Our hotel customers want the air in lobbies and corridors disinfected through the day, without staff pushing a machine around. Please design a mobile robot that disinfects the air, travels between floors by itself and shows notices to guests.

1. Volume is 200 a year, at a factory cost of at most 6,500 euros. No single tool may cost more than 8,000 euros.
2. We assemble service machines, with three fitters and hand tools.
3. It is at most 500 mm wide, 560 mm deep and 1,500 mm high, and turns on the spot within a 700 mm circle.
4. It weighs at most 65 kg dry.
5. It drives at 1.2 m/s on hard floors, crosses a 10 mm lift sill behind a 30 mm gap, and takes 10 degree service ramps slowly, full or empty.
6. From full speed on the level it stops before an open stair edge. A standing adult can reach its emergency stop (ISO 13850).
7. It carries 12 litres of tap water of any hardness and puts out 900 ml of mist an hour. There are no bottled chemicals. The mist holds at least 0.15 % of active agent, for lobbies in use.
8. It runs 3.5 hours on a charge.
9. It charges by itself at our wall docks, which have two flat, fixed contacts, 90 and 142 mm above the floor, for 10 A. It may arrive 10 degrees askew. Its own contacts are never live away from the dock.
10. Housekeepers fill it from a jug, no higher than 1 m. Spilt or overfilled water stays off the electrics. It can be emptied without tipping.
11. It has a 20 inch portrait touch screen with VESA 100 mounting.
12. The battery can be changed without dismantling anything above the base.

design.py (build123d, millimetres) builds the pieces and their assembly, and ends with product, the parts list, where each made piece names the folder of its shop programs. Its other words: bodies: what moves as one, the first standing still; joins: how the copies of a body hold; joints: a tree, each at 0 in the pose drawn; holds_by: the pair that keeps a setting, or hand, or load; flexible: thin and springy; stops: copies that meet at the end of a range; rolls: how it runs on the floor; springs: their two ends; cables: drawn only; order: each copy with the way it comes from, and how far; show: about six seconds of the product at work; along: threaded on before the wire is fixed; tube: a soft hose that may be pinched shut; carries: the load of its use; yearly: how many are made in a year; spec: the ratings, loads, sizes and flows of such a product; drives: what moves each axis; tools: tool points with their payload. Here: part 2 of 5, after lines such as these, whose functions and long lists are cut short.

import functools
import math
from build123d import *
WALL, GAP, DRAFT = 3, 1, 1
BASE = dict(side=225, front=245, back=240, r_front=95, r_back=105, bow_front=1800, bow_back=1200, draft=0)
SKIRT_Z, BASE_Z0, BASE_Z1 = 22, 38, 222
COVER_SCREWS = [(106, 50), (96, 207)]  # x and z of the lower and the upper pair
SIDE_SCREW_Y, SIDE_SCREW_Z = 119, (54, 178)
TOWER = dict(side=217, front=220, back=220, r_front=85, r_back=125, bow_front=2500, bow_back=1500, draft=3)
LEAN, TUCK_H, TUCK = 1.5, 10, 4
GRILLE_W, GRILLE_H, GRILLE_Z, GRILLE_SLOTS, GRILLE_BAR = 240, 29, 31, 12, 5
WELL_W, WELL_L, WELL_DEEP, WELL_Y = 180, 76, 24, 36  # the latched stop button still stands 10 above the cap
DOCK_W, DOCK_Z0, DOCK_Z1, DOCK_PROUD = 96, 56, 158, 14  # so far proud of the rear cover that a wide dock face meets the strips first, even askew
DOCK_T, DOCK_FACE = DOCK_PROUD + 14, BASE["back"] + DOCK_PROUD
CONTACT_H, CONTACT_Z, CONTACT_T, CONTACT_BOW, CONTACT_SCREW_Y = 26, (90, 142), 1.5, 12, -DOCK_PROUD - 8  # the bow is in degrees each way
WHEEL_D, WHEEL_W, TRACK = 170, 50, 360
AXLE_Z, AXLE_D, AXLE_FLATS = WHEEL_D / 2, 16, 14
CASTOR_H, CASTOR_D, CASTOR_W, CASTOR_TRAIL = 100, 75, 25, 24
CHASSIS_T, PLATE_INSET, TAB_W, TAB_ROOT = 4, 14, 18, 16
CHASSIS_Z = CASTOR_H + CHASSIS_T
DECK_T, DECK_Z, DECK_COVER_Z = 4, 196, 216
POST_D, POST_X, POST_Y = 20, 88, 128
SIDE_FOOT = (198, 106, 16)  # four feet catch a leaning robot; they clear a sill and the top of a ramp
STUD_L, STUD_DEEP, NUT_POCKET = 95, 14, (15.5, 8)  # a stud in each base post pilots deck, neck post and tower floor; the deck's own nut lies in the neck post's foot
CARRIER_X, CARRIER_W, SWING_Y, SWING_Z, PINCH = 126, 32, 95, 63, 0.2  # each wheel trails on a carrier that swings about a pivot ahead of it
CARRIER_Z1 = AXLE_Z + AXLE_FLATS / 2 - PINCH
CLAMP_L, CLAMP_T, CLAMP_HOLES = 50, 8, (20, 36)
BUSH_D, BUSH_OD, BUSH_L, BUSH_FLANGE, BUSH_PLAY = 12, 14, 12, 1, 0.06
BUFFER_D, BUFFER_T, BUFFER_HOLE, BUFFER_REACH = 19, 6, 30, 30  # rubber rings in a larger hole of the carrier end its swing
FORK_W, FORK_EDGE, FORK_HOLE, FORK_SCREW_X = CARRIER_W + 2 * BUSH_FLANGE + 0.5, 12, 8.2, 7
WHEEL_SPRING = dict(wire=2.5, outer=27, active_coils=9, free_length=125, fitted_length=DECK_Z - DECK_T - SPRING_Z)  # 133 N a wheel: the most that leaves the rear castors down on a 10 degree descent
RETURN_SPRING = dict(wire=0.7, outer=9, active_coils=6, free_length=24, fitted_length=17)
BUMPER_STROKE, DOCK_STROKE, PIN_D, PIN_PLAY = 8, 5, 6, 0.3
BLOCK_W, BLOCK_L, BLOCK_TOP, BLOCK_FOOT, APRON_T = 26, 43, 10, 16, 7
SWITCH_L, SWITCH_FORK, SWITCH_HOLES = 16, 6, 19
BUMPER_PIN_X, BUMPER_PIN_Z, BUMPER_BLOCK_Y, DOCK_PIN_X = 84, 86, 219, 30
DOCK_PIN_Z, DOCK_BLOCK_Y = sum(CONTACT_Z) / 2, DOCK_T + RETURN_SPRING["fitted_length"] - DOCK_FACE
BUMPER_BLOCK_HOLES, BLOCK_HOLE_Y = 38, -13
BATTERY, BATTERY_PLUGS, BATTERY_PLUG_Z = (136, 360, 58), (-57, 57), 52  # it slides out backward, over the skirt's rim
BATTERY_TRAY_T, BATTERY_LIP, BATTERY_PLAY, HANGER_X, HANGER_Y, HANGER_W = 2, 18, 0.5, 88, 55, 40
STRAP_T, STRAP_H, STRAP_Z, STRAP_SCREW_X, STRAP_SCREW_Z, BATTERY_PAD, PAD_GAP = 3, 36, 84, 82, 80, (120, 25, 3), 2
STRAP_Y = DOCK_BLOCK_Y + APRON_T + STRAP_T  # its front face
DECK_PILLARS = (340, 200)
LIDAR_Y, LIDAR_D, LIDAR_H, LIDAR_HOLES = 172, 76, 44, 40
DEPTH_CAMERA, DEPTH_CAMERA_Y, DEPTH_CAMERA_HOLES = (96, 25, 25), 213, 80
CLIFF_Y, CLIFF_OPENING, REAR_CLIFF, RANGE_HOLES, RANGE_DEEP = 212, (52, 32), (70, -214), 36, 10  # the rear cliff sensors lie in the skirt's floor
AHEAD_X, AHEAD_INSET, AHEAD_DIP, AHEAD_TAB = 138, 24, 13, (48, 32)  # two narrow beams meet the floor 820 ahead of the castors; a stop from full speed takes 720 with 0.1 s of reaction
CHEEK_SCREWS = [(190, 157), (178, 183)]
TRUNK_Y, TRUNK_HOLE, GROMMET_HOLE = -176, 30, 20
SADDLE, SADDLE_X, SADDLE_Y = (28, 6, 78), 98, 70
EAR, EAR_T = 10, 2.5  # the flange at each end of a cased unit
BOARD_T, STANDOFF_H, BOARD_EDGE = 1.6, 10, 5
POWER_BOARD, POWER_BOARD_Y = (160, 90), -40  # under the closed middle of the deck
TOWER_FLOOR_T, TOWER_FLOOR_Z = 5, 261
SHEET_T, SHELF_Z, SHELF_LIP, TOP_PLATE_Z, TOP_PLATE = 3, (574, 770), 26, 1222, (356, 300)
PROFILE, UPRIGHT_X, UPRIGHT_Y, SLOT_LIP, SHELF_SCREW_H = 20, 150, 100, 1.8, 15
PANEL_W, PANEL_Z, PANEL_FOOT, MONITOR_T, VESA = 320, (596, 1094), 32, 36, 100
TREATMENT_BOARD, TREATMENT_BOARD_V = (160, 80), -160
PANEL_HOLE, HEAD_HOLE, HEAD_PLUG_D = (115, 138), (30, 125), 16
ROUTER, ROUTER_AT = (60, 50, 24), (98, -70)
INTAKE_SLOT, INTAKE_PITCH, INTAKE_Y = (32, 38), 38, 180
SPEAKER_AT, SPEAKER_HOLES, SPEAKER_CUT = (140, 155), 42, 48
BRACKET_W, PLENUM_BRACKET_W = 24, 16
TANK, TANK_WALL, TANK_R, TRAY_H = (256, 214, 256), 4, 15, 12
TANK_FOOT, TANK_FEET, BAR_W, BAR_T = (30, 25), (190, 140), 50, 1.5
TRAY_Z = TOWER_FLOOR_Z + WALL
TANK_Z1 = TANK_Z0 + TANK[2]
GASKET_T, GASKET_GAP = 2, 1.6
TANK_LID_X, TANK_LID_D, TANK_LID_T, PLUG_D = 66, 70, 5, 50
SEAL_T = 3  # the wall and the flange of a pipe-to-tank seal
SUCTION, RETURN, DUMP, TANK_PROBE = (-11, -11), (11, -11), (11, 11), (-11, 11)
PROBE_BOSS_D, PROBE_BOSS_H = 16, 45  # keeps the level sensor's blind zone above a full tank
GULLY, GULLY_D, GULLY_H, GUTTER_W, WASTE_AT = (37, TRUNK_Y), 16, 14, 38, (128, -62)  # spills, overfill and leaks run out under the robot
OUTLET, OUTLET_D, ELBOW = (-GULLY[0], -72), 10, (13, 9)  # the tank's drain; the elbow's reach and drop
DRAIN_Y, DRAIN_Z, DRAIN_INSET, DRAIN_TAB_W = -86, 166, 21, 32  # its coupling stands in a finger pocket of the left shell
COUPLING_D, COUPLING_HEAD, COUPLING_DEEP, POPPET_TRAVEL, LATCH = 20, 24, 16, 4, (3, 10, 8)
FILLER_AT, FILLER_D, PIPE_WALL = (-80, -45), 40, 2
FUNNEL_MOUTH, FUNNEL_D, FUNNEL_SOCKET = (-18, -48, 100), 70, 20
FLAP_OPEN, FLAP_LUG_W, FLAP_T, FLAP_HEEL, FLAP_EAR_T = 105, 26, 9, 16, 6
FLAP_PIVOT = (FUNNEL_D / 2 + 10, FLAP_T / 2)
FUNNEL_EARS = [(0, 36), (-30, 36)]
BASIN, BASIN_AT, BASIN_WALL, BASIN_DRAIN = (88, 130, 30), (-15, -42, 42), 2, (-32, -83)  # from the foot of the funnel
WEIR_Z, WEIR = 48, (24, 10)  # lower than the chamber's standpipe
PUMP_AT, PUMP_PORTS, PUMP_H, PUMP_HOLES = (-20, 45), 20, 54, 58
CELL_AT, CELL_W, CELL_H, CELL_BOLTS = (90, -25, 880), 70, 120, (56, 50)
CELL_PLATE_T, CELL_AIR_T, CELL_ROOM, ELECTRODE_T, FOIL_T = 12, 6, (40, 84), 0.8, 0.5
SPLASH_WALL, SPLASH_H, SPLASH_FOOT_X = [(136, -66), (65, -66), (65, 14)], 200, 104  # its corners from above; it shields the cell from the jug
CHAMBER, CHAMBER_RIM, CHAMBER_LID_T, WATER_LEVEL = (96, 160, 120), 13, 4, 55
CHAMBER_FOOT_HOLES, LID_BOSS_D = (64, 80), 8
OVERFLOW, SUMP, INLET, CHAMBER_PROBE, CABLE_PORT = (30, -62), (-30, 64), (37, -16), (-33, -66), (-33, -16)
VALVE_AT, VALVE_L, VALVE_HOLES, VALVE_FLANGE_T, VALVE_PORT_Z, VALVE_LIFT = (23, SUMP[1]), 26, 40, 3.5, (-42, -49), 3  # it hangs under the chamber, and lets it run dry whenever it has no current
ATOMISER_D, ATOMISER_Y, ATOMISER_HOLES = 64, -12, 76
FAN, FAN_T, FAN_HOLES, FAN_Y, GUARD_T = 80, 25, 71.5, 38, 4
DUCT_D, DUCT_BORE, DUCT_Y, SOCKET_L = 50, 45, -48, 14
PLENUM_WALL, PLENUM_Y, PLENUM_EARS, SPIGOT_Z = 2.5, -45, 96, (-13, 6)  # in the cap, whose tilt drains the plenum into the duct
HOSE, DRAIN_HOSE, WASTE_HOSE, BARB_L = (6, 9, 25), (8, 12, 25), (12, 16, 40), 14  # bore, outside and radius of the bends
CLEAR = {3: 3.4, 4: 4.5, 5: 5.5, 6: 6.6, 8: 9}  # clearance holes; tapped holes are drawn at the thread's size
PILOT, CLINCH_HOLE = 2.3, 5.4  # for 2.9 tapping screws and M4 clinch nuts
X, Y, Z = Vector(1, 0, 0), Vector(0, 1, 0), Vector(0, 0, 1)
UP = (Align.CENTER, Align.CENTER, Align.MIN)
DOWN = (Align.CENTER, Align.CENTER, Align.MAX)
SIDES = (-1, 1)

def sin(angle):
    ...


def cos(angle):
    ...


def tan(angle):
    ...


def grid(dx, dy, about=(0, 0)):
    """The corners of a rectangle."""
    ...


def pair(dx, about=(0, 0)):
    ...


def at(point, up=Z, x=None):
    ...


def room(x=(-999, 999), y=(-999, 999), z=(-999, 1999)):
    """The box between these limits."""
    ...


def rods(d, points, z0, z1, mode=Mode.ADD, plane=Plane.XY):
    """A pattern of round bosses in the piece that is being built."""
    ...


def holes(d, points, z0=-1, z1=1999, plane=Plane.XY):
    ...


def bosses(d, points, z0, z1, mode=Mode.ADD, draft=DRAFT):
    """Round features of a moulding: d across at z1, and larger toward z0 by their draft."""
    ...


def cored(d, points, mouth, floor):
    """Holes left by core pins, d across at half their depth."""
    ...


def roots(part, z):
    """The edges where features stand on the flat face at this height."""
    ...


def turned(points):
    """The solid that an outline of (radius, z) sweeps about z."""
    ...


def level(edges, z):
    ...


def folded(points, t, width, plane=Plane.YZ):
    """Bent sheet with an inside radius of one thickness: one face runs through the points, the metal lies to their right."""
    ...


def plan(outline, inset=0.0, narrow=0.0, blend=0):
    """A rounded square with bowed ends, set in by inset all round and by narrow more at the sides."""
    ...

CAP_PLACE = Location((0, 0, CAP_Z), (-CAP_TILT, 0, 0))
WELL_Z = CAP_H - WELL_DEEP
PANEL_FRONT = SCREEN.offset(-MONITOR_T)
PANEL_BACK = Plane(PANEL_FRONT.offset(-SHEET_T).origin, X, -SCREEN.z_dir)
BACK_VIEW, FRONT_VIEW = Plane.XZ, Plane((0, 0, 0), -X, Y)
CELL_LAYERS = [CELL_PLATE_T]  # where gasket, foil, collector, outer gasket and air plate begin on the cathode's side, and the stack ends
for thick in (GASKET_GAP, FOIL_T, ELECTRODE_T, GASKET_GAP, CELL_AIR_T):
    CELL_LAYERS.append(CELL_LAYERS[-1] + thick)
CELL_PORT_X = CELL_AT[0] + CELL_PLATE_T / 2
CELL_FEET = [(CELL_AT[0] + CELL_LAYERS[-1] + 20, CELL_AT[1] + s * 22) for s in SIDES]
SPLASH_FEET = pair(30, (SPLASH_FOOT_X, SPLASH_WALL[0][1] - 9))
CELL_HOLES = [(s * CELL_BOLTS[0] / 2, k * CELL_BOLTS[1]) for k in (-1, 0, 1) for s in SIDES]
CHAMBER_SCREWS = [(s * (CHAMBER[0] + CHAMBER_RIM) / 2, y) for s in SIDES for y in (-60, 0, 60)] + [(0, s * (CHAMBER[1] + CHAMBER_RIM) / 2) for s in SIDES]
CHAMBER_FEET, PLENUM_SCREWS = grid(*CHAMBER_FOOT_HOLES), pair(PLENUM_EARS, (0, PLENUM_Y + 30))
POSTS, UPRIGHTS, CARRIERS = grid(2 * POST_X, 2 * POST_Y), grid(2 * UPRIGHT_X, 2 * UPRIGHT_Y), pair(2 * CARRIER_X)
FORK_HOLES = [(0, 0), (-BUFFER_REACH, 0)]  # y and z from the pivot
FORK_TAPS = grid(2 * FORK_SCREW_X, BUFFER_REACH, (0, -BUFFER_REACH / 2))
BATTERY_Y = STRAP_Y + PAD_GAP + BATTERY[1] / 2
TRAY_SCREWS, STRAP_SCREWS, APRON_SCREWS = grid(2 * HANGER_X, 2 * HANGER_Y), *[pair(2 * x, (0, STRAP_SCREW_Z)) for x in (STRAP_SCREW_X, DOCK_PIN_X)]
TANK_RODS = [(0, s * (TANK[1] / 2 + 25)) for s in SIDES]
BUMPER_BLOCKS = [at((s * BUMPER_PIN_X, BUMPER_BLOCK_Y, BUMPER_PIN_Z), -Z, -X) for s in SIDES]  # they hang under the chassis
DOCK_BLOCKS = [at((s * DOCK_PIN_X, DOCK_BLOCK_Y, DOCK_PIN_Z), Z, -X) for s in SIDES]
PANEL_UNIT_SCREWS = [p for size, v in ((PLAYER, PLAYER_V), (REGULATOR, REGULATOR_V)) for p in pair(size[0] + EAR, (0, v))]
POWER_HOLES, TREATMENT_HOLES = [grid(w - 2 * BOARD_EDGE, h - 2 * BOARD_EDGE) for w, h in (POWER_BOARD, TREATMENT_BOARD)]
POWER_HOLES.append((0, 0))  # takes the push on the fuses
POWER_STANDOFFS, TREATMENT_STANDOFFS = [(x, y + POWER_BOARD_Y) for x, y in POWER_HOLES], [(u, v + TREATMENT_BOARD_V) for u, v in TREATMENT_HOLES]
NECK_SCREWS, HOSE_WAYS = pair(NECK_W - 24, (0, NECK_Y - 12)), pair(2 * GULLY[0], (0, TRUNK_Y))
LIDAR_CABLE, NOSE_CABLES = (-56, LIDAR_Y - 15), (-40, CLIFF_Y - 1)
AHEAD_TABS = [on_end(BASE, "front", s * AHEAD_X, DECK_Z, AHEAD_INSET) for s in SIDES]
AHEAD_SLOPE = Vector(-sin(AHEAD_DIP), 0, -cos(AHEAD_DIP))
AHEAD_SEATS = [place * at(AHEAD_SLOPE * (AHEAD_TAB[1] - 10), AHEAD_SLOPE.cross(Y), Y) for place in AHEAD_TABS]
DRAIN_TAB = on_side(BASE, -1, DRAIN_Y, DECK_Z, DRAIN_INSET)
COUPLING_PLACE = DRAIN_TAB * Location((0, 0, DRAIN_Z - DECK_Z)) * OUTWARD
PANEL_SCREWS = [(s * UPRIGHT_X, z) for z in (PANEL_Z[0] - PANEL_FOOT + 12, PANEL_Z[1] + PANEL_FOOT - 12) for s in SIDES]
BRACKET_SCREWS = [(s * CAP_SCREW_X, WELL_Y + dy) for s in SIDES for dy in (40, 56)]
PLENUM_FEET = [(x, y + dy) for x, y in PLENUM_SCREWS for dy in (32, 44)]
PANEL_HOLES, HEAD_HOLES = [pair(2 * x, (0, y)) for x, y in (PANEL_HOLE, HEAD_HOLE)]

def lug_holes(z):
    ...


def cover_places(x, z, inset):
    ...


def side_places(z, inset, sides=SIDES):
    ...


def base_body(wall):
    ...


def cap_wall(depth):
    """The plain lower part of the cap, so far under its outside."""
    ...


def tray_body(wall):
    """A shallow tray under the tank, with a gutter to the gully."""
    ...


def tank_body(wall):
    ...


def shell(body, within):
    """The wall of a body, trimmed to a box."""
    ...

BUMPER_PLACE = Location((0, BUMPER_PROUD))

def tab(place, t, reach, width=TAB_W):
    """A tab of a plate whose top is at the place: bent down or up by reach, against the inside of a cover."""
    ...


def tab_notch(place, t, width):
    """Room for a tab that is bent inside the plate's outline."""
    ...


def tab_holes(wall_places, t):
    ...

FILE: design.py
def make_deck():
    (cover_x, cover_z), tip = COVER_SCREWS[1], AHEAD_SLOPE * AHEAD_TAB[1]
    with BuildPart() as deck:
        with BuildSketch(Plane.XY.offset(DECK_Z)):
            add(plan(BASE, PLATE_INSET))
        extrude(amount=-DECK_T)
        add([tab(place, DECK_T, SIDE_SCREW_Z[1] - 8 - DECK_Z) for place in side_places(DECK_Z, WALL)])
        add([tab(place, DECK_T, cover_z + 7 - DECK_Z) for place in cover_places(cover_x, DECK_Z, WALL)])
        tab_holes(side_places(SIDE_SCREW_Z[1], WALL) + cover_places(cover_x, cover_z, WALL), DECK_T)
        for place, seat in zip(AHEAD_TABS, AHEAD_SEATS):
            tab_notch(place, DECK_T, AHEAD_TAB[0])
            add(folded([(-TAB_ROOT, 0), (0, 0), (tip.X, tip.Z)], DECK_T, AHEAD_TAB[0], Plane.XZ).moved(place))
            holes(3, pair(RANGE_HOLES), -DECK_T, 0, Plane(seat))
        tab_notch(DRAIN_TAB, DECK_T, DRAIN_TAB_W)
        add(tab(DRAIN_TAB, DECK_T, DRAIN_Z - DRAIN_TAB_W / 2 - DECK_Z, DRAIN_TAB_W))
        holes(COUPLING_D + 0.5, [(0, 0)], -DECK_T, 0, Plane(COUPLING_PLACE))
        holes(6, CARRIERS)
        holes(CLEAR[8], POSTS)
        holes(CLEAR[3], grid(LIDAR_HOLES, LIDAR_HOLES, (0, LIDAR_Y)) + pair(DEPTH_CAMERA_HOLES, (0, DEPTH_CAMERA_Y)))
        holes(4, grid(*DECK_PILLARS) + NECK_SCREWS + [(s * x, y) for s in SIDES for x, y in CHEEK_SCREWS])
        holes(TRUNK_HOLE, [(0, TRUNK_Y)])
        holes(WASTE_HOSE[1] + 2, HOSE_WAYS)
        holes(GROMMET_HOLE, [LIDAR_CABLE])
    return deck.part


BASE_POST_L = DECK_Z - DECK_T - CHASSIS_Z
NECK_POST_L = TOWER_FLOOR_Z - TOWER_FLOOR_T - DECK_Z
TAP_DEEP, DRILL_DEEP, CHAMFER = 16, 21, 0.5


def tapped_end(d, core, place):
    """A tapped hole into the end face at the place, with its drilled run-out."""
    add(turned([(0, 0), (d / 2 + CHAMFER, 0), (d / 2, -CHAMFER), (d / 2, -TAP_DEEP), (core / 2, -TAP_DEEP), (core / 2, -DRILL_DEEP), (0, -DRILL_DEEP - core / 2 / tan(59))]).moved(place), mode=Mode.SUBTRACT)


def make_base_post():
    with BuildPart() as post:
        Cylinder(POST_D / 2, BASE_POST_L, align=UP)
        chamfer(post.edges().filter_by(GeomType.CIRCLE), CHAMFER)
        for place in (at((0, 0, BASE_POST_L)), at((0, 0, 0), -Z)):
            tapped_end(8, 6.8, place)
    return post.part


def make_side_foot():
    """Hangs under the chassis, through the skirt's floor."""
    length = CASTOR_H - SIDE_FOOT[2]
    with BuildPart() as foot:
        Cylinder(POST_D / 2, length, align=UP)
        chamfer(foot.edges().filter_by(GeomType.CIRCLE), CHAMFER)
        tapped_end(8, 6.8, at((0, 0, length)))
    return foot.part


def make_neck_post():
    r, deep = NUT_POCKET[0] / 2, NUT_POCKET[1]
    with BuildPart() as post:
        Cylinder(POST_D / 2, NECK_POST_L, align=UP)
        chamfer(post.edges().filter_by(GeomType.CIRCLE), CHAMFER)
        Hole(CLEAR[8] / 2)
        add(turned([(0, 0), (r, 0), (r, deep), (0, deep + r / tan(59))]), mode=Mode.SUBTRACT)
    return post.part


def make_swing_sleeve():
    """Clamped between the bracket's legs: one carries the bushes, the other the buffers."""
    with BuildPart() as sleeve:
        Cylinder((BUSH_D - BUSH_PLAY) / 2, FORK_W, align=UP)
        chamfer(sleeve.edges().filter_by(GeomType.CIRCLE), CHAMFER)
        Hole(FORK_HOLE / 2)
    return sleeve.part


def make_swing_bracket():
    """A fork under the chassis; the pivot runs along x through the origin."""
    half, top, length = FORK_W / 2 + CHASSIS_T, CASTOR_H - SWING_Z, BUFFER_REACH + 2 * FORK_EDGE
    with BuildPart() as bracket:
        with Locations((0, -BUFFER_REACH / 2)):
            add(folded([(-half, -FORK_EDGE), (-half, top), (half, top), (half, -FORK_EDGE)], CHASSIS_T, length, Plane.XZ))
        fillet(level(bracket.edges().filter_by(Axis.X), -FORK_EDGE), FORK_EDGE)
        holes(FORK_HOLE, FORK_HOLES, -half, half, Plane.YZ)
        holes(6, FORK_TAPS, top - CHASSIS_T, top)
    return bracket.part


AXLE_SLOT, CLAMP_TAP_DEEP, CARRIER_TOP = AXLE_D + 0.1, 12, CARRIER_Z1 - SWING_Z


def carrier_outline():
    """Seen from the side, with the pivot at the origin."""
    tail, head, waist = -SWING_Y - CLAMP_L / 2 - 1, CLAMP_L / 2 + 1 - SWING_Y, BUFFER_HOLE / 2 + 6
    corners = [((tail, CARRIER_TOP), 3), ((tail, 4), 6), ((-BUFFER_REACH - 15, -waist), 20), ((4 - BUFFER_REACH, -waist), 20), ((13, -11), 10),
               ((13, 11), 10), ((4 - BUFFER_REACH, waist), 20), ((head + 11, waist), 10), ((head, CARRIER_TOP), 3)]
    with BuildSketch() as outline:
        Polygon(*[corner for corner, _ in corners], align=None)
        for corner, radius in corners:
            fillet(outline.vertices().sort_by_distance((*corner, 0))[0], radius)
    return outline.sketch


def make_wheel_carrier():
    """A trailing arm; the axle lies along x in the slot."""
    with BuildPart() as carrier:
        extrude(Plane.YZ * carrier_outline(), amount=CARRIER_W / 2, both=True)
        for d, point in zip((BUSH_OD, BUFFER_HOLE), FORK_HOLES):
            holes(d, [point], -CARRIER_W, CARRIER_W, Plane.YZ)
        chamfer(carrier.edges().filter_by(GeomType.CIRCLE).filter_by(lambda e: abs(e.radius - BUSH_OD / 2) < 0.01), BUSH_FLANGE)  # clears the bend of the flange
        with Locations((0, -SWING_Y, CARRIER_TOP)):
            Box(CARRIER_W, AXLE_SLOT, AXLE_FLATS - PINCH, align=DOWN, mode=Mode.SUBTRACT)
        chamfer([e for e in level(carrier.edges(), CARRIER_TOP) if abs(abs((e @ 0.5).Y + SWING_Y) - AXLE_SLOT / 2) < 0.01], CHAMFER)
        for d, deep in ((5, CLAMP_TAP_DEEP), (4.2, CLAMP_TAP_DEEP + 3)):
            holes(d, grid(*CLAMP_HOLES, (0, -SWING_Y)), CARRIER_TOP - deep, CARRIER_TOP)
    return carrier.part


def make_axle_clamp():
    with BuildPart() as clamp:
        with BuildSketch():
            RectangleRounded(CARRIER_W, CLAMP_L, 4)
        extrude(amount=CLAMP_T)
        holes(CLEAR[5], grid(*CLAMP_HOLES))
        holes(6, [(0, 0)])  # for the spring's seat
    return clamp.part


def make_buffer():
    with BuildPart() as buffer:
        Cylinder(BUFFER_D / 2, BUFFER_T, align=UP)
        Hole(BUSH_D / 2 - 0.2)
    return buffer.part


def make_coil(spring):
    with BuildPart() as coil:
        Cylinder(spring["outer"] / 2, spring["fitted_length"], align=UP)
        Hole(spring["outer"] / 2 - spring["wire"])
    return coil.part


def make_wheel_spring():
    return make_coil(WHEEL_SPRING)


def make_return_spring():
    return make_coil(RETURN_SPRING)


def make_battery_tray():
    """A channel on four hangers, open at the back; the pack is pushed against its front lip."""
    t, low, front = BATTERY_TRAY_T, BASE_Z0, BATTERY_Y + BATTERY[1] / 2
    leg, foot, lip = BATTERY[0] / 2 + BATTERY_PLAY, HANGER_X + 8, low + BATTERY_LIP
    with BuildPart() as tray:
        with Locations((0, BATTERY_Y)):
            add(folded([(-foot, CASTOR_H), (-leg, CASTOR_H), (-leg, low), (leg, low), (leg, CASTOR_H), (foot, CASTOR_H)], t, BATTERY[1] - 12, Plane.XZ))
        with BuildSketch(Plane.XY.offset(lip)):  # between the hangers the sides are cut down to a lip
            Rectangle(2 * foot, 2 * BATTERY[1])
            with Locations(*[(0, s * HANGER_Y) for s in SIDES]):
                Rectangle(2 * foot, HANGER_W, mode=Mode.SUBTRACT)
        extrude(amount=BATTERY[2], mode=Mode.SUBTRACT)
        add(folded([(front - 10, low), (front, low), (front, lip)], t, BATTERY[0] - 30))
        holes(CLEAR[4], TRAY_SCREWS, CASTOR_H - t)
    return tray.part


STRAP = BACK_VIEW.offset(-STRAP_Y)


def make_battery_strap():
    """Shuts the tray behind the pack, and carries the dock block."""
    with BuildPart() as strap:
        with BuildSketch():
            with Locations((0, STRAP_Z)):
                RectangleRounded(2 * STRAP_SCREW_X + TAB_W, STRAP_H, 4)
        extrude(amount=STRAP_T)
        holes(CLEAR[4], STRAP_SCREWS)
        holes(4, APRON_SCREWS)
    return strap.part


def pin_guide(place, low, collar):
    """A block that guides a pin along y, which points outward; the collar round its spring ends the stroke."""
    mouth = Plane(place * Location(FRONT_VIEW))
    add(room((-BLOCK_W / 2, BLOCK_W / 2), (-BLOCK_L, 0), (low, BLOCK_TOP)).moved(place))
    rods(BUFFER_D, [(0, 0)], 0, collar, plane=mouth)
    holes(RETURN_SPRING["outer"] + 1, [(0, 0)], 0, collar, mouth)
    holes(PIN_D + PIN_PLAY, [(0, 0)], -BLOCK_L, 0, mouth)
    holes(PILOT, pair(SWITCH_HOLES, (0, -SWITCH_L / 2)), BLOCK_TOP - 9, BLOCK_TOP, Plane(place))


BUMPER_COLLAR = RETURN_SPRING["fitted_length"] - BUMPER_STROKE - BUFFER_T


def make_bumper_block():
    low = BUMPER_PIN_Z - CASTOR_H
    with BuildPart() as block:
        add(room((-BUMPER_BLOCK_HOLES / 2 - 5, BUMPER_BLOCK_HOLES / 2 + 5), (BLOCK_HOLE_Y - 6, BLOCK_HOLE_Y + 6), (low, low + BLOCK_FOOT)))
        pin_guide(Location(), low, BUMPER_COLLAR)
        with BuildSketch(FRONT_VIEW.offset(-BLOCK_L)):  # lets the bumper turn when one corner is struck
            SlotOverall(PIN_D + 4.5, PIN_D + PIN_PLAY)
        extrude(amount=BLOCK_L - 4, mode=Mode.SUBTRACT)
        holes(CLEAR[4], pair(BUMPER_BLOCK_HOLES, (0, BLOCK_HOLE_Y)), low)
    return block.part


def make_dock_block():
    """Its pins lie midway between the strips, in bores so long that a push on one strip does not cock them."""
    half = DOCK_PIN_X + BLOCK_W / 2
    with BuildPart() as block:
        add(room((-half, half), (DOCK_BLOCK_Y, DOCK_BLOCK_Y + APRON_T), (STRAP_SCREW_Z - 8, DOCK_PIN_Z + BLOCK_TOP)))
        for place in DOCK_BLOCKS:
            pin_guide(place, -BLOCK_TOP, RETURN_SPRING["fitted_length"] - DOCK_STROKE)
        holes(CLEAR[4], APRON_SCREWS, STRAP_T, STRAP_T + APRON_T, STRAP)
    return block.part


def pin_seat(block):
    """What a sprung piece has in front of a guide block: a hole for the pin's insert, and the flag for the switch."""
    face = RETURN_SPRING["fitted_length"]
    add(room((-1, 1), (SWITCH_FORK + 1, face + 1), (BLOCK_TOP + 1, BLOCK_TOP + 8)).moved(block))
    holes(6, [(0, 0)], face, face + 11, Plane(block * Location(FRONT_VIEW)))


def make_bumper_beam():
    z, y = BUMPER_PIN_Z - 4, BUMPER_BLOCK_Y + RETURN_SPRING["fitted_length"]
    with BuildPart() as beam:
        add(base_body(WALL + 0.05).moved(BUMPER_PLACE) & room((-BUMPER_PIN_X - 20, BUMPER_PIN_X + 20), (y, 999), (z - 16, z + 16)))
        with BuildSketch(FRONT_VIEW.offset(y)):
            with Locations((0, z)), GridLocations(48, 0, 3, 1):
                RectangleRounded(45, 26, 4)
        extrude(amount=13, mode=Mode.SUBTRACT)
        for block in BUMPER_BLOCKS:
            pin_seat(block)
    return beam.part


def contact_section(grow):
    """The room inside a charging strip, grown by so much; y points outward from the carrier's face."""
    half, flat = DOCK_W / 2 - CONTACT_T, 4
    bow = (half - flat * cos(CONTACT_BOW) - CONTACT_T * (1 - sin(CONTACT_BOW))) / sin(CONTACT_BOW)
    with BuildSketch() as section:
        with BuildLine():
            edge = Line((half + grow, 1 - DOCK_T), (half + grow, -1))
            edge = JernArc(edge @ 1, edge % 1, CONTACT_T + grow, 90 - CONTACT_BOW)
            edge = Line(edge @ 1, edge @ 1 + edge % 1 * flat)
            edge = JernArc(edge @ 1, edge % 1, bow + grow, 2 * CONTACT_BOW)
            edge = Line(edge @ 1, edge @ 1 + edge % 1 * flat)
            edge = JernArc(edge @ 1, edge % 1, CONTACT_T + grow, 90 - CONTACT_BOW)
            Polyline(edge @ 1, (-half - grow, 1 - DOCK_T), (half + grow, 1 - DOCK_T))
        make_face()
    return section.sketch


def make_charging_strip():
    with BuildPart() as strip:
        extrude(contact_section(CONTACT_T) - contact_section(0), amount=CONTACT_H / 2, both=True)
        holes(CLEAR[3], [(CONTACT_SCREW_Y, 0)], -DOCK_W, DOCK_W, Plane.YZ)
    return strip.part


CONTACTS = [at((0, -DOCK_FACE, z), Z, -X) for z in CONTACT_Z]


def make_dock_carrier():
    with BuildPart() as carrier:
        with BuildSketch(BACK_VIEW.offset(DOCK_FACE)):
            with Locations((0, (DOCK_Z0 + DOCK_Z1) / 2)):
                RectangleRounded(DOCK_W, DOCK_Z1 - DOCK_Z0, 2.5)
        extrude(amount=-DOCK_T)
        for place in CONTACTS:
            add(room(z=(-CONTACT_H / 2 - 0.3, CONTACT_H / 2 + 0.3), y=(0.7 - DOCK_T, 9)).moved(place), mode=Mode.SUBTRACT)
            add((extrude(contact_section(0), amount=CONTACT_H / 2 + 0.3, both=True, mode=Mode.PRIVATE)).moved(place))
            add(room((CONTACT_T - DOCK_W / 2, DOCK_W / 2 - CONTACT_T), (-DOCK_T, 2 - DOCK_T), (-CONTACT_H / 2 - 0.3, CONTACT_H / 2 + 0.3)).moved(place))
            for s in SIDES:
                add(room(sorted((s * (DOCK_W / 2 - CONTACT_T), s * DOCK_W)), (-DOCK_T, 0), (-CONTACT_H / 2 - 0.3, CONTACT_H / 2 + 0.3)).moved(place), mode=Mode.SUBTRACT)
                holes(4, [(0, 0)], -10, 0, Plane(place * at((s * DOCK_W / 2, CONTACT_SCREW_Y, 0), s * X)))
        with BuildSketch(BACK_VIEW.offset(DOCK_FACE - DOCK_T)):
            with Locations((0, (DOCK_Z0 + DOCK_Z1) / 2)):
                RectangleRounded(40, DOCK_Z1 - DOCK_Z0 - 8, 4)
        extrude(amount=DOCK_T - WALL, mode=Mode.SUBTRACT)
        for block in DOCK_BLOCKS:
            pin_seat(block)
    return carrier.part


def make_board(size, screws):
    with BuildPart() as board:
        with BuildSketch():
            RectangleRounded(*size, 3)
        extrude(amount=BOARD_T)
        holes(3.2, screws)
    return board.part


def make_power_board():
    return make_board(POWER_BOARD, POWER_HOLES)


def make_treatment_board():
    return make_board(TREATMENT_BOARD, TREATMENT_HOLES)


# ---------------------------------------------------------------- tower frame


def make_tower_floor():
    with BuildPart() as floor:
        with BuildSketch():
            add(plan(TOWER, WALL + TUCK, blend=300))
            with Locations((0, INTAKE_Y)), GridLocations(INTAKE_PITCH, 0, 4, 1):
                RectangleRounded(*INTAKE_SLOT, 4, mode=Mode.SUBTRACT)
        extrude(amount=-TOWER_FLOOR_T)
        for d, points in ((CLEAR[8], POSTS), (CLEAR[5], UPRIGHTS), (CLEAR[6], TANK_RODS), (TRUNK_HOLE, [(0, TRUNK_Y)]), (SPEAKER_CUT, [SPEAKER_AT]),
                          (GULLY_D + 1, HOSE_WAYS), (4, lug_holes(TOWER_FLOOR_Z)), (3, grid(SPEAKER_HOLES, SPEAKER_HOLES, SPEAKER_AT))):
            holes(d, points, -TOWER_FLOOR_T)
    return floor.part


UPRIGHT_L, PROFILE_BORE = TOP_PLATE_Z - SHEET_T - TOWER_FLOOR_Z, 4.2


def profile_section():
    """A 20 x 20 profile with four slots of size 6."""
    half, lip = PROFILE / 2, PROFILE / 2 - SLOT_LIP
    side = [(half + 1, 3.1), (lip, 3.1), (lip, 5.5), (6.8, 5.5), (4.1, 2.8)]
    with BuildSketch() as section:
        RectangleRounded(PROFILE, PROFILE, 1.5)
        with PolarLocations(0, 4):
            Polygon(*side, *[(x, -y) for x, y in side[::-1]], align=None, mode=Mode.SUBTRACT)
        Circle(PROFILE_BORE / 2, mode=Mode.SUBTRACT)
    return section.sketch


def make_upright():
    with BuildPart() as upright:
        extrude(profile_section(), amount=UPRIGHT_L)
        holes(5, [(0, 0)], 0, TAP_DEEP)
        holes(5, [(0, 0)], UPRIGHT_L - TAP_DEEP, UPRIGHT_L)
    return upright.part


def shelf():
    """A tray whose top is at z = 0 and whose lips are screwed to the uprights."""
    inside = UPRIGHT_Y - PROFILE / 2 - SHEET_T
    with BuildPart() as tray:
        add(folded([(-inside, SHELF_LIP), (-inside, 0), (inside, 0), (inside, SHELF_LIP)], SHEET_T, 2 * UPRIGHT_X + PROFILE))
        with BuildSketch():
            RectangleRounded(2 * (UPRIGHT_X + 40), 2 * inside - 20, 8)
        extrude(amount=-SHEET_T)
        holes(CLEAR[5], pair(2 * UPRIGHT_X, (0, SHELF_SCREW_H)), -UPRIGHT_Y, UPRIGHT_Y, BACK_VIEW)
        holes(FILLER_D + 2, [FILLER_AT], -SHEET_T)
    return tray.part


def make_pump_shelf():
    with BuildPart() as tray:
        add(shelf())
        holes(TANK_LID_D + 8, [(TANK_LID_X, 0)], -SHEET_T)
        holes(3, pair(PUMP_HOLES, PUMP_AT), -SHEET_T)
    return tray.part


FUNNEL_SCREWS, VALVE_SCREWS = [(FILLER_AT[0] + x, FILLER_AT[1] + y) for x, y in FUNNEL_EARS], pair(VALVE_HOLES, VALVE_AT)


def make_cell_shelf():
    with BuildPart() as tray:
        add(shelf())
        holes(GROMMET_HOLE, [OVERFLOW, SUMP, (CELL_PORT_X, CELL_AT[1])], -SHEET_T)
        holes(CLEAR[3], CHAMBER_FEET, -SHEET_T)
        holes(3, CELL_FEET + SPLASH_FEET + FUNNEL_SCREWS + VALVE_SCREWS, -SHEET_T)
        for x, y in lug_holes(SHELF_Z[1]):
            holes(CLINCH_HOLE if y > 0 else 4, [(x, y)], -SHEET_T)
    return tray.part

def make_top_plate():
    with BuildPart() as plate:
        with BuildSketch():
            RectangleRounded(*TOP_PLATE, 60)
        extrude(amount=-SHEET_T)
        for d, points in ((CLEAR[5], UPRIGHTS), (DUCT_D + 6, [(0, DUCT_Y)]), (HEAD_PLUG_D + 0.2, HEAD_HOLES[:1]), (TRUNK_HOLE, HEAD_HOLES[1:]),
                          (CLINCH_HOLE, lug_holes(TOP_PLATE_Z)), (3, BRACKET_SCREWS + PLENUM_FEET + pair(ROUTER[0] + EAR, ROUTER_AT))):
            holes(d, points, -SHEET_T)
    return plate.part


def make_screen_panel():
    foot = UPRIGHT_Y + PROFILE / 2 + SHEET_T
    low, high = [(PANEL_FRONT.origin.Y - (z - PANEL_FRONT.origin.Z) * tan(LEAN), z) for z in PANEL_Z]
    with BuildPart() as panel:
        add(folded([(foot, high[1] + PANEL_FOOT), (foot, high[1]), high, low, (foot, low[1]), (foot, low[1] - PANEL_FOOT)], SHEET_T, PANEL_W))
        holes(CLEAR[5], PANEL_SCREWS, -foot - 1, 0, BACK_VIEW)
        for d, points in ((CLEAR[4], grid(VESA, VESA)), (3, PANEL_UNIT_SCREWS + TREATMENT_STANDOFFS)):  # VESA 100
            holes(d, points, -SHEET_T, 0, PANEL_BACK)
        with BuildSketch(PANEL_BACK):
            with GridLocations(220, 130, 2, 3):
                RectangleRounded(56, 100, 12)
        extrude(amount=-SHEET_T, mode=Mode.SUBTRACT)
        holes(TRUNK_HOLE, PANEL_HOLES, low[1] - 1, low[1] + SHEET_T + 1)
        holes(TRUNK_HOLE, PANEL_HOLES, high[1] - SHEET_T - 1, high[1] + 1)
    return panel.part


def z_bracket(y, z, reach, feet, width):
    """Stands on the top plate; its tilted flange carries the point y, z of the cap."""
    start, corner = [(CAP_PLACE * Location((0, y + dy, z))).position for dy in (-10, reach)]
    foot = TOP_PLATE_Z + SHEET_T
    add(folded([(start.Y, start.Z), (corner.Y, corner.Z), (corner.Y, foot), (feet[1][1] + 8, foot)], SHEET_T, width))
    holes(CLEAR[3], [(0, y) for _, y in feet[:2]], TOP_PLATE_Z, foot)


def make_cap_bracket():
    with BuildPart() as bracket:
        z_bracket(WELL_Y, WELL_Z - WALL, 20, BRACKET_SCREWS, BRACKET_W)
        holes(CLINCH_HOLE, [(0, WELL_Y)], WELL_Z - WALL - SHEET_T, WELL_Z, Plane(CAP_PLACE))
    return bracket.part


def make_plenum_bracket():
    y, z = PLENUM_SCREWS[0][1], GRILLE_Z - PLENUM_WALL
    with BuildPart() as bracket:
        z_bracket(y, z, 16, PLENUM_FEET, PLENUM_BRACKET_W)
        holes(3, [(0, y)], z - SHEET_T, z, Plane(CAP_PLACE))
    return bracket.part


# ---------------------------------------------------------------- water and air


def barb(d):
    """A hose tail along z for a hose of this bore."""
    return turned([(0, 0), (d / 2, 0), (d / 2, 7), (d / 2 + 0.4, 7), (d / 2, 10.5), (d / 2 + 0.4, 10.5), (d / 2 - 0.3, BARB_L), (0, BARB_L)])


def spigot(d):
    """A moulded hose tail, whose bead is low enough to strip from the tool."""
    return turned([(0, 0), (d / 2 + 0.1, 0), (d / 2, 7), (d / 2 + 0.2, 9), (d / 2 - 0.3, BARB_L), (0, BARB_L)])


def make_drip_tray():
    with BuildPart() as tray:
        add(shell(tray_body, room(z=(-1, TRAY_H))))
        holes(GULLY_D + 0.5, [GULLY])
    return tray.part


GULLY_DROP = TRAY_Z - (DECK_Z - DECK_T - 2)


def make_gully():
    """Glued through the tray's gutter: it takes the overflow hose from above and the tray's water through its sides.
    Its stem runs down through the neck and the deck, so that the waste hose and its clip are fitted in the open."""
    bore = WASTE_HOSE[0]
    with BuildPart() as gully:
        rods(GULLY_D, [(0, 0)], -GULLY_DROP, GULLY_H)
        rods(GULLY_D + 6, [(0, 0)], 0, 1.5)
        add([barb(bore).moved(place) for place in (at((0, 0, GULLY_H)), at((0, 0, -GULLY_DROP), -Z))])
        holes(bore - 3, [(0, 0)], -GULLY_DROP - BARB_L)
        holes(7, [(0, 5.2)], -GULLY_D, GULLY_D, BACK_VIEW)
    return gully.part


TANK_HOLES = [(PLUG_D + 2 * SEAL_T, [(TANK_LID_X, 0)]), (FILLER_D + 2 * SEAL_T, [FILLER_AT])]


def make_tank():
    with BuildPart() as tank:
        add(tank_body(0))
        add(tank_body(TANK_WALL), mode=Mode.SUBTRACT)
        for d, points in TANK_HOLES:
            holes(d, points, TANK[2] / 2)
        holes(OUTLET_D + 2 * SEAL_T, [OUTLET], -1, TANK[2] / 2)
    return tank.part


def make_tank_bar():
    half, lip = BAR_W / 2 - BAR_T, 16
    with BuildPart() as bar:
        add(folded([(-half, lip), (-half, BAR_T), (half, BAR_T), (half, lip)], BAR_T, 2 * TANK_RODS[1][1] + 24, Plane.XZ))
        holes(CLEAR[6], TANK_RODS)
    return bar.part


def make_tank_lid():
    """A plug whose bead catches behind its seal."""
    r, bore = PLUG_D / 2, PLUG_D / 2 - 4
    with BuildPart() as lid:
        add(turned([(0, 0), (bore, 0), (bore, -18), (r - 1, -18), (r + 0.5, -15), (r, -13.5), (r, 0), (TANK_LID_D / 2, 0), (TANK_LID_D / 2, TANK_LID_T), (0, TANK_LID_T)]))
        chamfer(level(lid.edges(), TANK_LID_T), 1)
        add(barb(HOSE[0]).moved(at((*SUCTION, 0), -Z)))
        for point, (bore, *_) in ((SUCTION, HOSE), (RETURN, DRAIN_HOSE), (DUMP, HOSE)):
            with Locations((*point, TANK_LID_T)):
                add(barb(bore))
            holes(bore - 2.5, [point], -BARB_L)
        rods(PROBE_BOSS_D, [TANK_PROBE], TANK_LID_T, TANK_LID_T + PROBE_BOSS_H)
        holes(10.2, [TANK_PROBE])
    return lid.part


FILLER_Z0 = TANK_Z1 - 15
FILLER_L = SHELF_Z[1] + SOCKET_L - FILLER_Z0


def make_filler_pipe():
    with BuildPart() as pipe:
        Cylinder(FILLER_D / 2, FILLER_L, align=UP)
        Hole(FILLER_D / 2 - PIPE_WALL)
    return pipe.part


def funnel_body(wall):
    x, y, top = FUNNEL_MOUTH
    with BuildPart() as body:
        with BuildSketch(Plane.XY.offset(FUNNEL_SOCKET)):
            Circle(FILLER_D / 2 + WALL - wall)
        with BuildSketch(Plane((x, y, top - 22))):
            Circle(FUNNEL_D / 2 - wall)
        loft()
        rods(FUNNEL_D - 2 * wall, [(x, y)], top - 22, top)
    return body.part


def make_funnel():
    x, y, top = FUNNEL_MOUTH
    with BuildPart() as funnel:
        with BuildSketch():
            Circle(FILLER_D / 2 + WALL)
            for ear in FUNNEL_EARS:
                SlotCenterPoint((ear[0] / 2, ear[1] / 2), ear, 16)
        extrude(amount=12)
        rods(FILLER_D + 2 * WALL, [(0, 0)], 0, FUNNEL_SOCKET)
        add(funnel_body(0))
        hinge = Plane((x, y + FLAP_PIVOT[0], top + FLAP_PIVOT[1]), Y, X)
        with BuildSketch(*[hinge.offset(s * (FLAP_LUG_W + FLAP_EAR_T + 0.3) / 2) for s in SIDES]):  # ears for the flap's pin
            Circle(7)
            Polygon((-3, 2), (-11, -FLAP_T / 2), (-18, -FLAP_T / 2), (-18, -26), (-12, -26), (5, -4), align=None)
        extrude(amount=(FLAP_EAR_T - 0.3) / 2, both=True)
        with BuildSketch(hinge):  # the open flap's heel lies on this pad
            heel = [tuple(Vector(reach, -FLAP_T / 2).rotate(Axis.Z, -FLAP_OPEN))[:2] for reach in (FLAP_HEEL + 1, FLAP_HEEL / 2)]
            Polygon(*heel, (-18, heel[1][1]), (-18, -26), (-12, -26), align=None)
        extrude(amount=FLAP_LUG_W / 2 + 1, both=True)
        with BuildPart():  # the basin catches what misses the mouth
            for wall, mode in ((0, Mode.ADD), (BASIN_WALL, Mode.SUBTRACT)):
                with BuildSketch(Plane(BASIN_AT).offset(wall)):
                    RectangleRounded(BASIN[0] - 2 * wall, BASIN[1] - 2 * wall, 16 - wall)
                extrude(amount=BASIN[2], mode=mode)
            add(barb(WASTE_HOSE[0]).moved(at((*BASIN_DRAIN, BASIN_AT[2]), -Z)))
            holes(WASTE_HOSE[0] - 3, [BASIN_DRAIN], 0, BASIN_AT[2] + BASIN_WALL)
        add(funnel_body(WALL + 0.5), mode=Mode.SUBTRACT)
        holes(FILLER_D - 2 * PIPE_WALL, [(0, 0)], 0, FUNNEL_SOCKET)
        holes(CLEAR[4], [(0, 0)], -FLAP_LUG_W, FLAP_LUG_W, hinge)
        with BuildSketch(FRONT_VIEW.offset(y / 2)):  # a full tank overflows into the basin through the funnel's dry side
            with Locations((-x / 2, WEIR_Z + WEIR[1] / 2)):
                RectangleRounded(*WEIR, 3)
        extrude(amount=FUNNEL_D / 2, mode=Mode.SUBTRACT)
        holes(FILLER_D + 0.2, [(0, 0)], 0, SOCKET_L)
        holes(CLEAR[3], FUNNEL_EARS, 0, 4)
        holes(6.5, FUNNEL_EARS, 4, 12)
    return funnel.part


def make_filler_flap():
    hinge = Plane((0, *FLAP_PIVOT), Y, X)
    with BuildPart() as flap:
        with BuildSketch():
            Circle(FUNNEL_D / 2)
            with Locations((0, -FUNNEL_D / 2)):  # thumb tab
                SlotOverall(26, 18)
        extrude(amount=WALL)
        with BuildSketch(Plane.YZ):  # the spine, which ends in the heel
            root, heel = FUNNEL_D / 2 - 10, FLAP_PIVOT[0] + FLAP_HEEL
            Polygon((-root, 0), (heel, 0), (heel, FLAP_T), (root, FLAP_T), (-root, WALL), align=None)
            with Locations(FLAP_PIVOT):
                Circle(6.5)
        extrude(amount=FLAP_LUG_W / 2, both=True)
        holes(CLEAR[4], [(0, 0)], -FLAP_LUG_W, FLAP_LUG_W, hinge)
    return flap.part


def cell_outline(hole):
    with BuildSketch() as outline:
        RectangleRounded(CELL_W, CELL_H, 6)
        with Locations(*CELL_HOLES):
            Circle(hole / 2, mode=Mode.SUBTRACT)
    return outline.sketch


def cell_slots():
    with BuildSketch() as slots:
        with GridLocations(0, 12, 1, 7):
            SlotOverall(CELL_ROOM[0], 6)
    return slots.sketch


CELL_PORTS = [at((0, s * CELL_H / 2, CELL_PLATE_T / 2), s * Y, X) for s in SIDES]
PORT_TAP_DEEP, SLEEVE_HOLE = 10, 6.2  # sleeves from air plate to air plate keep the electrodes off the bolts, and the bolts' load off the body


def make_cell_body():
    with BuildPart() as body:
        extrude(cell_outline(SLEEVE_HOLE), amount=CELL_PLATE_T)
        with BuildSketch():
            RectangleRounded(*CELL_ROOM, 6)
        extrude(amount=CELL_PLATE_T, mode=Mode.SUBTRACT)
        for port in CELL_PORTS:
            holes(6, [(0, 0)], -PORT_TAP_DEEP, 0, Plane(port))
            holes(5, [(0, 0)], -CELL_H / 2, 0, Plane(port))
    return body.part


def make_cell_air_plate():
    """A metal end plate, stiff enough to squeeze the gaskets evenly between the bolts; the outer gasket insulates it."""
    with BuildPart() as plate:
        extrude(cell_outline(CLEAR[4]) - cell_slots(), amount=CELL_AIR_T)
    return plate.part


def make_cell_gasket():
    with BuildPart() as gasket:
        with BuildSketch():
            add(cell_outline(SLEEVE_HOLE))
            RectangleRounded(*CELL_ROOM, 6, mode=Mode.SUBTRACT)
        extrude(amount=GASKET_T)
    return gasket.part


ELECTRODE_TAB = (CELL_W / 2 + 10, 25)


def make_electrode():
    """Collects the current behind the anode or the cathode, and lets their gas through."""
    with BuildPart() as electrode:
        with BuildSketch():
            add(cell_outline(SLEEVE_HOLE))
            add(cell_slots(), mode=Mode.SUBTRACT)
            with Locations((CELL_W / 2, ELECTRODE_TAB[1])):
                RectangleRounded(20, 6.3, 1)  # tab 6.3 x 0.8 for a push-on terminal, DIN 46244
        extrude(amount=ELECTRODE_T)
    return electrode.part


def make_cell_bracket():
    x, low = CELL_LAYERS[-1], SHELF_Z[1] - CELL_AT[2]
    with BuildPart() as bracket:
        add(folded([(x + 30, low), (x, low), (x, 10 - CELL_BOLTS[1])], SHEET_T, CELL_W, Plane.XZ))
        holes(CLEAR[4], CELL_HOLES[:2], 0, x + 5, Plane.YZ)
        holes(CLEAR[3], [(px - CELL_AT[0], py - CELL_AT[1]) for px, py in CELL_FEET], low)
    return bracket.part


def make_splash_wall():
    """Stands between the hatch and the cell, and between the mist chamber and the cell, on a foot of its own."""
    y, low = SPLASH_WALL[0][1], 12
    with BuildPart() as wall:
        with Locations((0, 0, (low + SPLASH_H) / 2)):
            add(folded(SPLASH_WALL, SHEET_T, SPLASH_H - low, Plane.XY))
        with Locations((SPLASH_FOOT_X, 0)):
            add(folded([(y - 16, SHEET_T), (y, SHEET_T), (y, 2 * low)], SHEET_T, 56))
        holes(CLEAR[3], SPLASH_FEET, -1, SHEET_T + 1)
    return wall.part


def chamber_rim():
    with BuildSketch() as rim:
        RectangleRounded(CHAMBER[0] + 2 * CHAMBER_RIM, CHAMBER[1] + 2 * CHAMBER_RIM, 12 + CHAMBER_RIM)
    return rim.sketch


ATOMISER_SCREWS, ATOMISER_EAR_Z = [(0, ATOMISER_Y + s * ATOMISER_HOLES / 2) for s in SIDES], 10


def chamber_body(wall):
    width, length, height = CHAMBER
    with BuildPart() as body:
        with BuildSketch(Plane.XY.offset(height)):
            RectangleRounded(width - 2 * wall, length - 2 * wall, 12 - wall)
        extrude(amount=wall - height, taper=DRAFT)
        fillet(level(body.edges(), wall), 1.5 * WALL - wall)
    return body.part


def make_mist_chamber():
    height = CHAMBER[2]
    with BuildPart() as chamber:
        add(chamber_body(0))
        with BuildSketch(Plane.XY.offset(height)):
            add(chamber_rim())
        extrude(amount=-WALL, taper=DRAFT)
        add(chamber_body(WALL), mode=Mode.SUBTRACT)
        bosses(LID_BOSS_D, CHAMBER_SCREWS, height - WALL, height - 8)
        bosses(LID_BOSS_D, CHAMBER_SCREWS, height, height + GASKET_GAP)  # the lid is screwed down on these, which sets the gasket's squeeze
        bosses(6.5, ATOMISER_SCREWS + CHAMBER_FEET, WALL, WALL + ATOMISER_EAR_Z)
        bosses(10, [OVERFLOW], WALL, WATER_LEVEL)  # the standpipe keeps the level and returns the rest to the tank
        add([spigot(bore).moved(at((*point, 0), -Z)) for point, (bore, *_) in ((OVERFLOW, DRAIN_HOSE), (SUMP, HOSE))])
        for z in (WALL, height - WALL):
            fillet(roots(chamber.part, z), 0.8)
        bosses(DRAIN_HOSE[0] - 3, [OVERFLOW], WATER_LEVEL, WALL, Mode.SUBTRACT)
        cored(DRAIN_HOSE[0] - 2.8, [OVERFLOW], -BARB_L, WALL)
        cored(HOSE[0] - 2.2, [SUMP], WALL, -BARB_L)  # the drain, flush with the floor
        cored(PILOT, ATOMISER_SCREWS, WALL + ATOMISER_EAR_Z, WALL + 1)
        cored(PILOT, CHAMBER_FEET, 0, 10.5)
        holes(4, CHAMBER_SCREWS, height - 6.5)
    return chamber.part


def make_chamber_gasket():
    with BuildPart() as gasket:
        with BuildSketch():
            add(chamber_rim())
            RectangleRounded(CHAMBER[0] - 2 * WALL, CHAMBER[1] - 2 * WALL, 12 - WALL, mode=Mode.SUBTRACT)
        extrude(amount=GASKET_T)
        holes(LID_BOSS_D + 0.4, CHAMBER_SCREWS)
    return gasket.part


FAN_SEAT, FAN_SCREWS = 5, grid(FAN_HOLES, FAN_HOLES, (0, FAN_Y))


def make_chamber_lid():
    top = CHAMBER_LID_T
    with BuildPart() as lid:
        extrude(chamber_rim(), amount=top, taper=DRAFT)
        bosses(FAN + 1, [(0, FAN_Y)], top, top + FAN_SEAT)
        bosses(9.5, FAN_SCREWS, top, top + FAN_SEAT)
        bosses(DUCT_D + 4, [(0, DUCT_Y)], top, top + SOCKET_L)
        with BuildSketch():  # the baffle leads the air down over the water
            with Locations((0, FAN_Y - FAN / 2 - 3)):
                Rectangle(CHAMBER[0] - 8, 2.1)
        extrude(amount=-40, taper=0.6)
        for z in (0, top):
            fillet(roots(lid.part, z), 0.8)
        with Locations((*INLET, top)):
            add(spigot(HOSE[0]))
        bosses(DUCT_D - 0.8, [(0, DUCT_Y)], top + SOCKET_L, top, Mode.SUBTRACT)  # the soft duct is pushed in, and pulls out by hand
        for d, point in ((FAN - 4, (0, FAN_Y)), (DUCT_BORE, (0, DUCT_Y)), (10, CABLE_PORT)):
            bosses(d, [point], top + FAN_SEAT, 0, Mode.SUBTRACT)
        for d, points in ((6.2, [CHAMBER_PROBE]), (CLEAR[3], CHAMBER_SCREWS)):
            cored(d, points, top, 0)
        cored(HOSE[0] - 2.6, [INLET], top + BARB_L, 0)
        holes(5, FAN_SCREWS, top + FAN_SEAT - 6.5)
    return lid.part


def plenum_body(wall):
    """A flat diffuser that widens from the duct to the grille, here run on through the cap."""
    half, tall = GRILLE_W / 2 + 4, GRILLE_H / 2 + 4
    flank = [(24, PLENUM_Y + 40), (half, -166), (half + 2, -240)]
    with BuildPart() as body:
        with BuildSketch(Plane.XY.offset(GRILLE_Z)) as outline:
            Polygon(*flank[::-1], *[(-x, y) for x, y in flank], align=None)
            for k, radius in ((2, 36), (1, 20)):
                fillet([v for v in outline.vertices() if abs(v.Y - flank[2 - k][1]) < 0.01], radius)
            offset(amount=-wall)
        extrude(amount=tall + 3, both=True, taper=DRAFT)
        for s in SIDES:
            split(bisect_by=Plane((0, -180, GRILLE_Z + s * (tall - wall)), X, (0, sin(DRAFT), s * cos(DRAFT))), keep=Keep.BOTTOM)
        fillet([e for f in body.faces() if abs(f.normal_at().Z) > 0.9 for e in f.edges() if (e @ 0.5).Y > -230], 11 - wall)
    return body.part


def plenum_room():
    """The mouth ends where it squeezes the grille's foam seal."""
    return cap_wall(WALL + 4.8)


def make_plenum():
    with BuildPart() as plenum:
        add(plenum_body(0) & plenum_room())
        with BuildSketch(Plane((0, PLENUM_SCREWS[0][1], GRILLE_Z))):
            SlotOverall(PLENUM_EARS + 14, 14)
        extrude(amount=-PLENUM_WALL, taper=DRAFT)
        bosses(DUCT_BORE + 0.1, [(0, PLENUM_Y)], GRILLE_Z, SPIGOT_Z[0])
        add(plenum_body(PLENUM_WALL), mode=Mode.SUBTRACT)
        bosses(DUCT_BORE - 2 * PLENUM_WALL, [(0, PLENUM_Y)], SPIGOT_Z[0], GRILLE_Z, Mode.SUBTRACT, 0.6)
        holes(CLEAR[3], PLENUM_SCREWS)
    return plenum.part


# ---------------------------------------------------------------- bought pieces

BUTTON_HEAD = {3: (5.7, 1.65, 2), 4: (7.6, 2.2, 2.5), 5: (9.5, 2.75, 3), 6: (10.5, 3.3, 4), 8: (14, 4.4, 5)}  # ISO 7380: head, height, key
CAP_HEAD = {4: (7, 4, 3), 5: (8.5, 5, 4)}  # ISO 4762


def key_socket(across, top, deep):
    with BuildSketch(Plane.XY.offset(top)) as hexagon:
        RegularPolygon(across / 2, 6, major_radius=False)
    extrude(hexagon.sketch, amount=-deep, mode=Mode.SUBTRACT)


def hexagon_bar(across, z0, z1):
    with BuildSketch(Plane.XY.offset(z0)) as hexagon:
        RegularPolygon(across / 2, 6, major_radius=False)
    extrude(hexagon.sketch, amount=z1 - z0)


@functools.cache
def make_button_screw(d, length):
    head, high, key = BUTTON_HEAD[d]
    with BuildPart() as screw:
        with BuildSketch(Plane.XZ):
            with BuildLine():
                Polyline((0.68 * key, high), (0, high), (0, -length), (0.4 * d, -length), (d / 2, 0.1 * d - length), (d / 2, 0), (head / 2, 0), (head / 2, 0.15 * high))
                RadiusArc((head / 2, 0.15 * high), (0.68 * key, high), -0.6 * head)
            make_face()
        revolve(axis=Axis.Z)
        key_socket(key, high, 0.6 * high)
    return screw.part


@functools.cache
def make_cap_screw(d, length):
    head, high, key = CAP_HEAD[d]
    with BuildPart() as screw:
        add(turned([(0, -length), (0.4 * d, -length), (d / 2, 0.1 * d - length), (d / 2, 0), (head / 2, 0), (head / 2, 0.9 * high), (0.45 * head, high), (0, high)]))
        key_socket(key, high, 0.55 * high)
    return screw.part


def make_clinch_nut():
    return turned([(2, -0.9), (CLINCH_HOLE / 2, -0.9), (CLINCH_HOLE / 2, 0), (3.95, 0), (3.95, 2), (2, 2)])


@functools.cache
def make_tapping_screw(length):
    with BuildPart() as screw:
        add(turned([(0, -length), (0.3, -length), (1.45, 2.3 - length), (1.45, 0), (2.75, 0), (2.75, 1.4), (1.8, 2.4), (0, 2.4)]))
        with Locations((0, 0, 2.4)):
            for turn in (0, 90):
                Box(3, 0.7, 2.6, rotation=(0, 0, turn), mode=Mode.SUBTRACT)
    return screw.part


@functools.cache
def make_nut(d, across, high, collar=0):
    with BuildPart() as nut:
        hexagon_bar(across, 0, high)
        if collar:
            rods(across - 0.4, [(0, 0)], high, high + collar)
        Hole(d / 2)
    return nut.part


@functools.cache
def make_sleeve(d, bore, z0, z1):
    with BuildPart() as sleeve:
        rods(d, [(0, 0)], z0, z1)
        holes(bore, [(0, 0)], z0, z1)
    return sleeve.part


def make_slot_nut():
    """Its shoulders are at z = 0, and the slot runs along x."""
    with BuildPart() as nut:
        with BuildSketch(Plane.YZ):
            half = [(2.9, 1), (2.9, 0), (5, 0), (5, -1.4), (3, -3.6)]
            Polygon(*half, *[(-y, z) for y, z in half[::-1]], align=None)
        extrude(amount=5, both=True)
        holes(5, [(0, 0)], -4)
    return nut.part


def make_bush():
    low, r = BUSH_FLANGE - BUSH_L, BUSH_OD / 2 + 0.025  # sold oversize for an H7 seat
    return turned([(BUSH_D / 2, low), (r - 0.2, low), (r, low + 0.6), (r, 0), (10, 0), (10, BUSH_FLANGE), (BUSH_D / 2, BUSH_FLANGE)])


@functools.cache
def make_grommet(hole, bore, t):
    lip = hole / 2 + (2 if hole > 20 else 1)
    return turned([(bore / 2, 2), (lip - 0.5, 2), (lip, 0), (hole / 2, 0), (hole / 2, -t), (lip, -t), (lip - 0.5, -t - 2), (bore / 2, -t - 2)])


def make_tank_seal(d, deep=10):
    bore, hole = d / 2 - min(0.7, d / 25), d / 2 + SEAL_T
    return turned([(bore, SEAL_T), (hole + 4, SEAL_T), (hole + 4, 0), (hole, 0), (hole, -TANK_WALL), (hole + 0.8, -TANK_WALL), (hole - 1, -deep), (bore, -deep)])


def make_drain_elbow():
    """Its stem stands on z and its tail points along x."""
    reach, drop = ELBOW
    tail = Plane((0, 0, drop), Y, X)
    with BuildPart() as elbow:
        rods(OUTLET_D, [(0, 0)], -6, drop + OUTLET_D / 2 + 0.5)
        rods(OUTLET_D - 1, [(0, 0)], 0, reach, plane=tail)
        add(barb(DRAIN_HOSE[0]).moved(Location(tail.offset(reach))))
        holes(6.5, [(0, 0)], -6, drop + 3)
        holes(5.5, [(0, 0)], 0, reach + BARB_L, tail)
    return elbow.part


def make_coupling_body():
    """The drain hose's plug pushes the poppet off its seat; the latch is drawn as its thumb pad, and spring and seals are left out."""
    r, head, top, low = COUPLING_D / 2, COUPLING_HEAD / 2, DRAIN_INSET - 1, -COUPLING_DEEP
    with BuildPart() as body:
        add(turned([(0, low), (r, low), (r, 0), (head, 0), (head, top - 1), (head - 1, top), (0, top)]))
        add(room((-head - LATCH[0], 0), (-LATCH[1] / 2, LATCH[1] / 2), (top - 2 - LATCH[2], top - 2)))
        add(barb(DRAIN_HOSE[0]).moved(at((0, 0, low), -Z)))
        for d, z0, z1 in ((5.5, low - BARB_L, 0), (16, low + 2, 0), (9, 0, 8), (12, 8, top)):
            holes(d, [(0, 0)], z0, z1)
    return body.part


def make_coupling_poppet():
    with BuildPart() as poppet:
        rods(11, [(0, 0)], -2, 0)
        for turn in (0, 90):  # fins guide it in the seat
            Box(8.8, 1, 12, rotation=(0, 0, turn), align=UP)
    return poppet.part


def make_tank_foot():
    with BuildPart() as foot:
        Cylinder(TANK_FOOT[0] / 2, TANK_FOOT[1], align=UP)
    return foot.part


def make_head_socket():
    """A GX16 panel socket, with its flange under the plate."""
    return turned([(0, -12), (6, -12), (6, -2.5), (9.5, -2.5), (9.5, 0), (HEAD_PLUG_D / 2, 0), (HEAD_PLUG_D / 2, 11.5), (6.5, 11.5), (6.5, 3), (0, 3)])


def make_head_plug():
    return turned([(0, 3), (6.4, 3), (6.4, 11.5), (HEAD_PLUG_D / 2, 11.5), (HEAD_PLUG_D / 2, 6.5), (9.5, 6.5), (9.5, 17), (7.5, 17), (7.5, 34), (6, 42), (0, 42)])


def make_saddle():
    width, deep, high = SADDLE
    with BuildPart() as saddle:
        with BuildSketch(Plane.XZ):
            with Locations((0, high / 2)):
                RectangleRounded(width, high, 3)
                RectangleRounded(width - 4, high - 4, 1, mode=Mode.SUBTRACT)
        extrude(amount=deep / 2, both=True)
        Box(width, 16, 2, align=UP)
    return saddle.part


def make_pad(size):
    with BuildPart() as pad:
        Box(*size, align=DOWN)
    return pad.part


# The hub motor stands on z, which points outward; its origin is the middle of the tyre.
RIM_D, BACK_IRON_D, MAGNET_D, STACK_H, TEETH, POLES = 136, 124, 118, 24, 27, 30
HUB_BEARINGS = (9, -24)  # 6003: 17 x 35 x 10
AXLE_END = CARRIER_X - CARRIER_W / 2 - TRACK / 2


def make_motor_axle():
    with BuildPart() as axle:
        add(turned([(0, AXLE_END), (AXLE_D / 2, AXLE_END), (AXLE_D / 2, -28), (8.5, -28), (8.5, -14), (11, -14), (11, 9), (8.5, 9), (8.5, 19), (0, 19)]))
        with Locations(*[(0, s * (AXLE_FLATS / 2 + 2), AXLE_END) for s in SIDES]):
            Box(AXLE_D, 4, CARRIER_W, align=UP, mode=Mode.SUBTRACT)
        holes(8, [(0, 0)], AXLE_END, -4)  # the cable's way
        holes(7, [(0, -8)], 0, 12, Plane.XZ)
    return axle.part
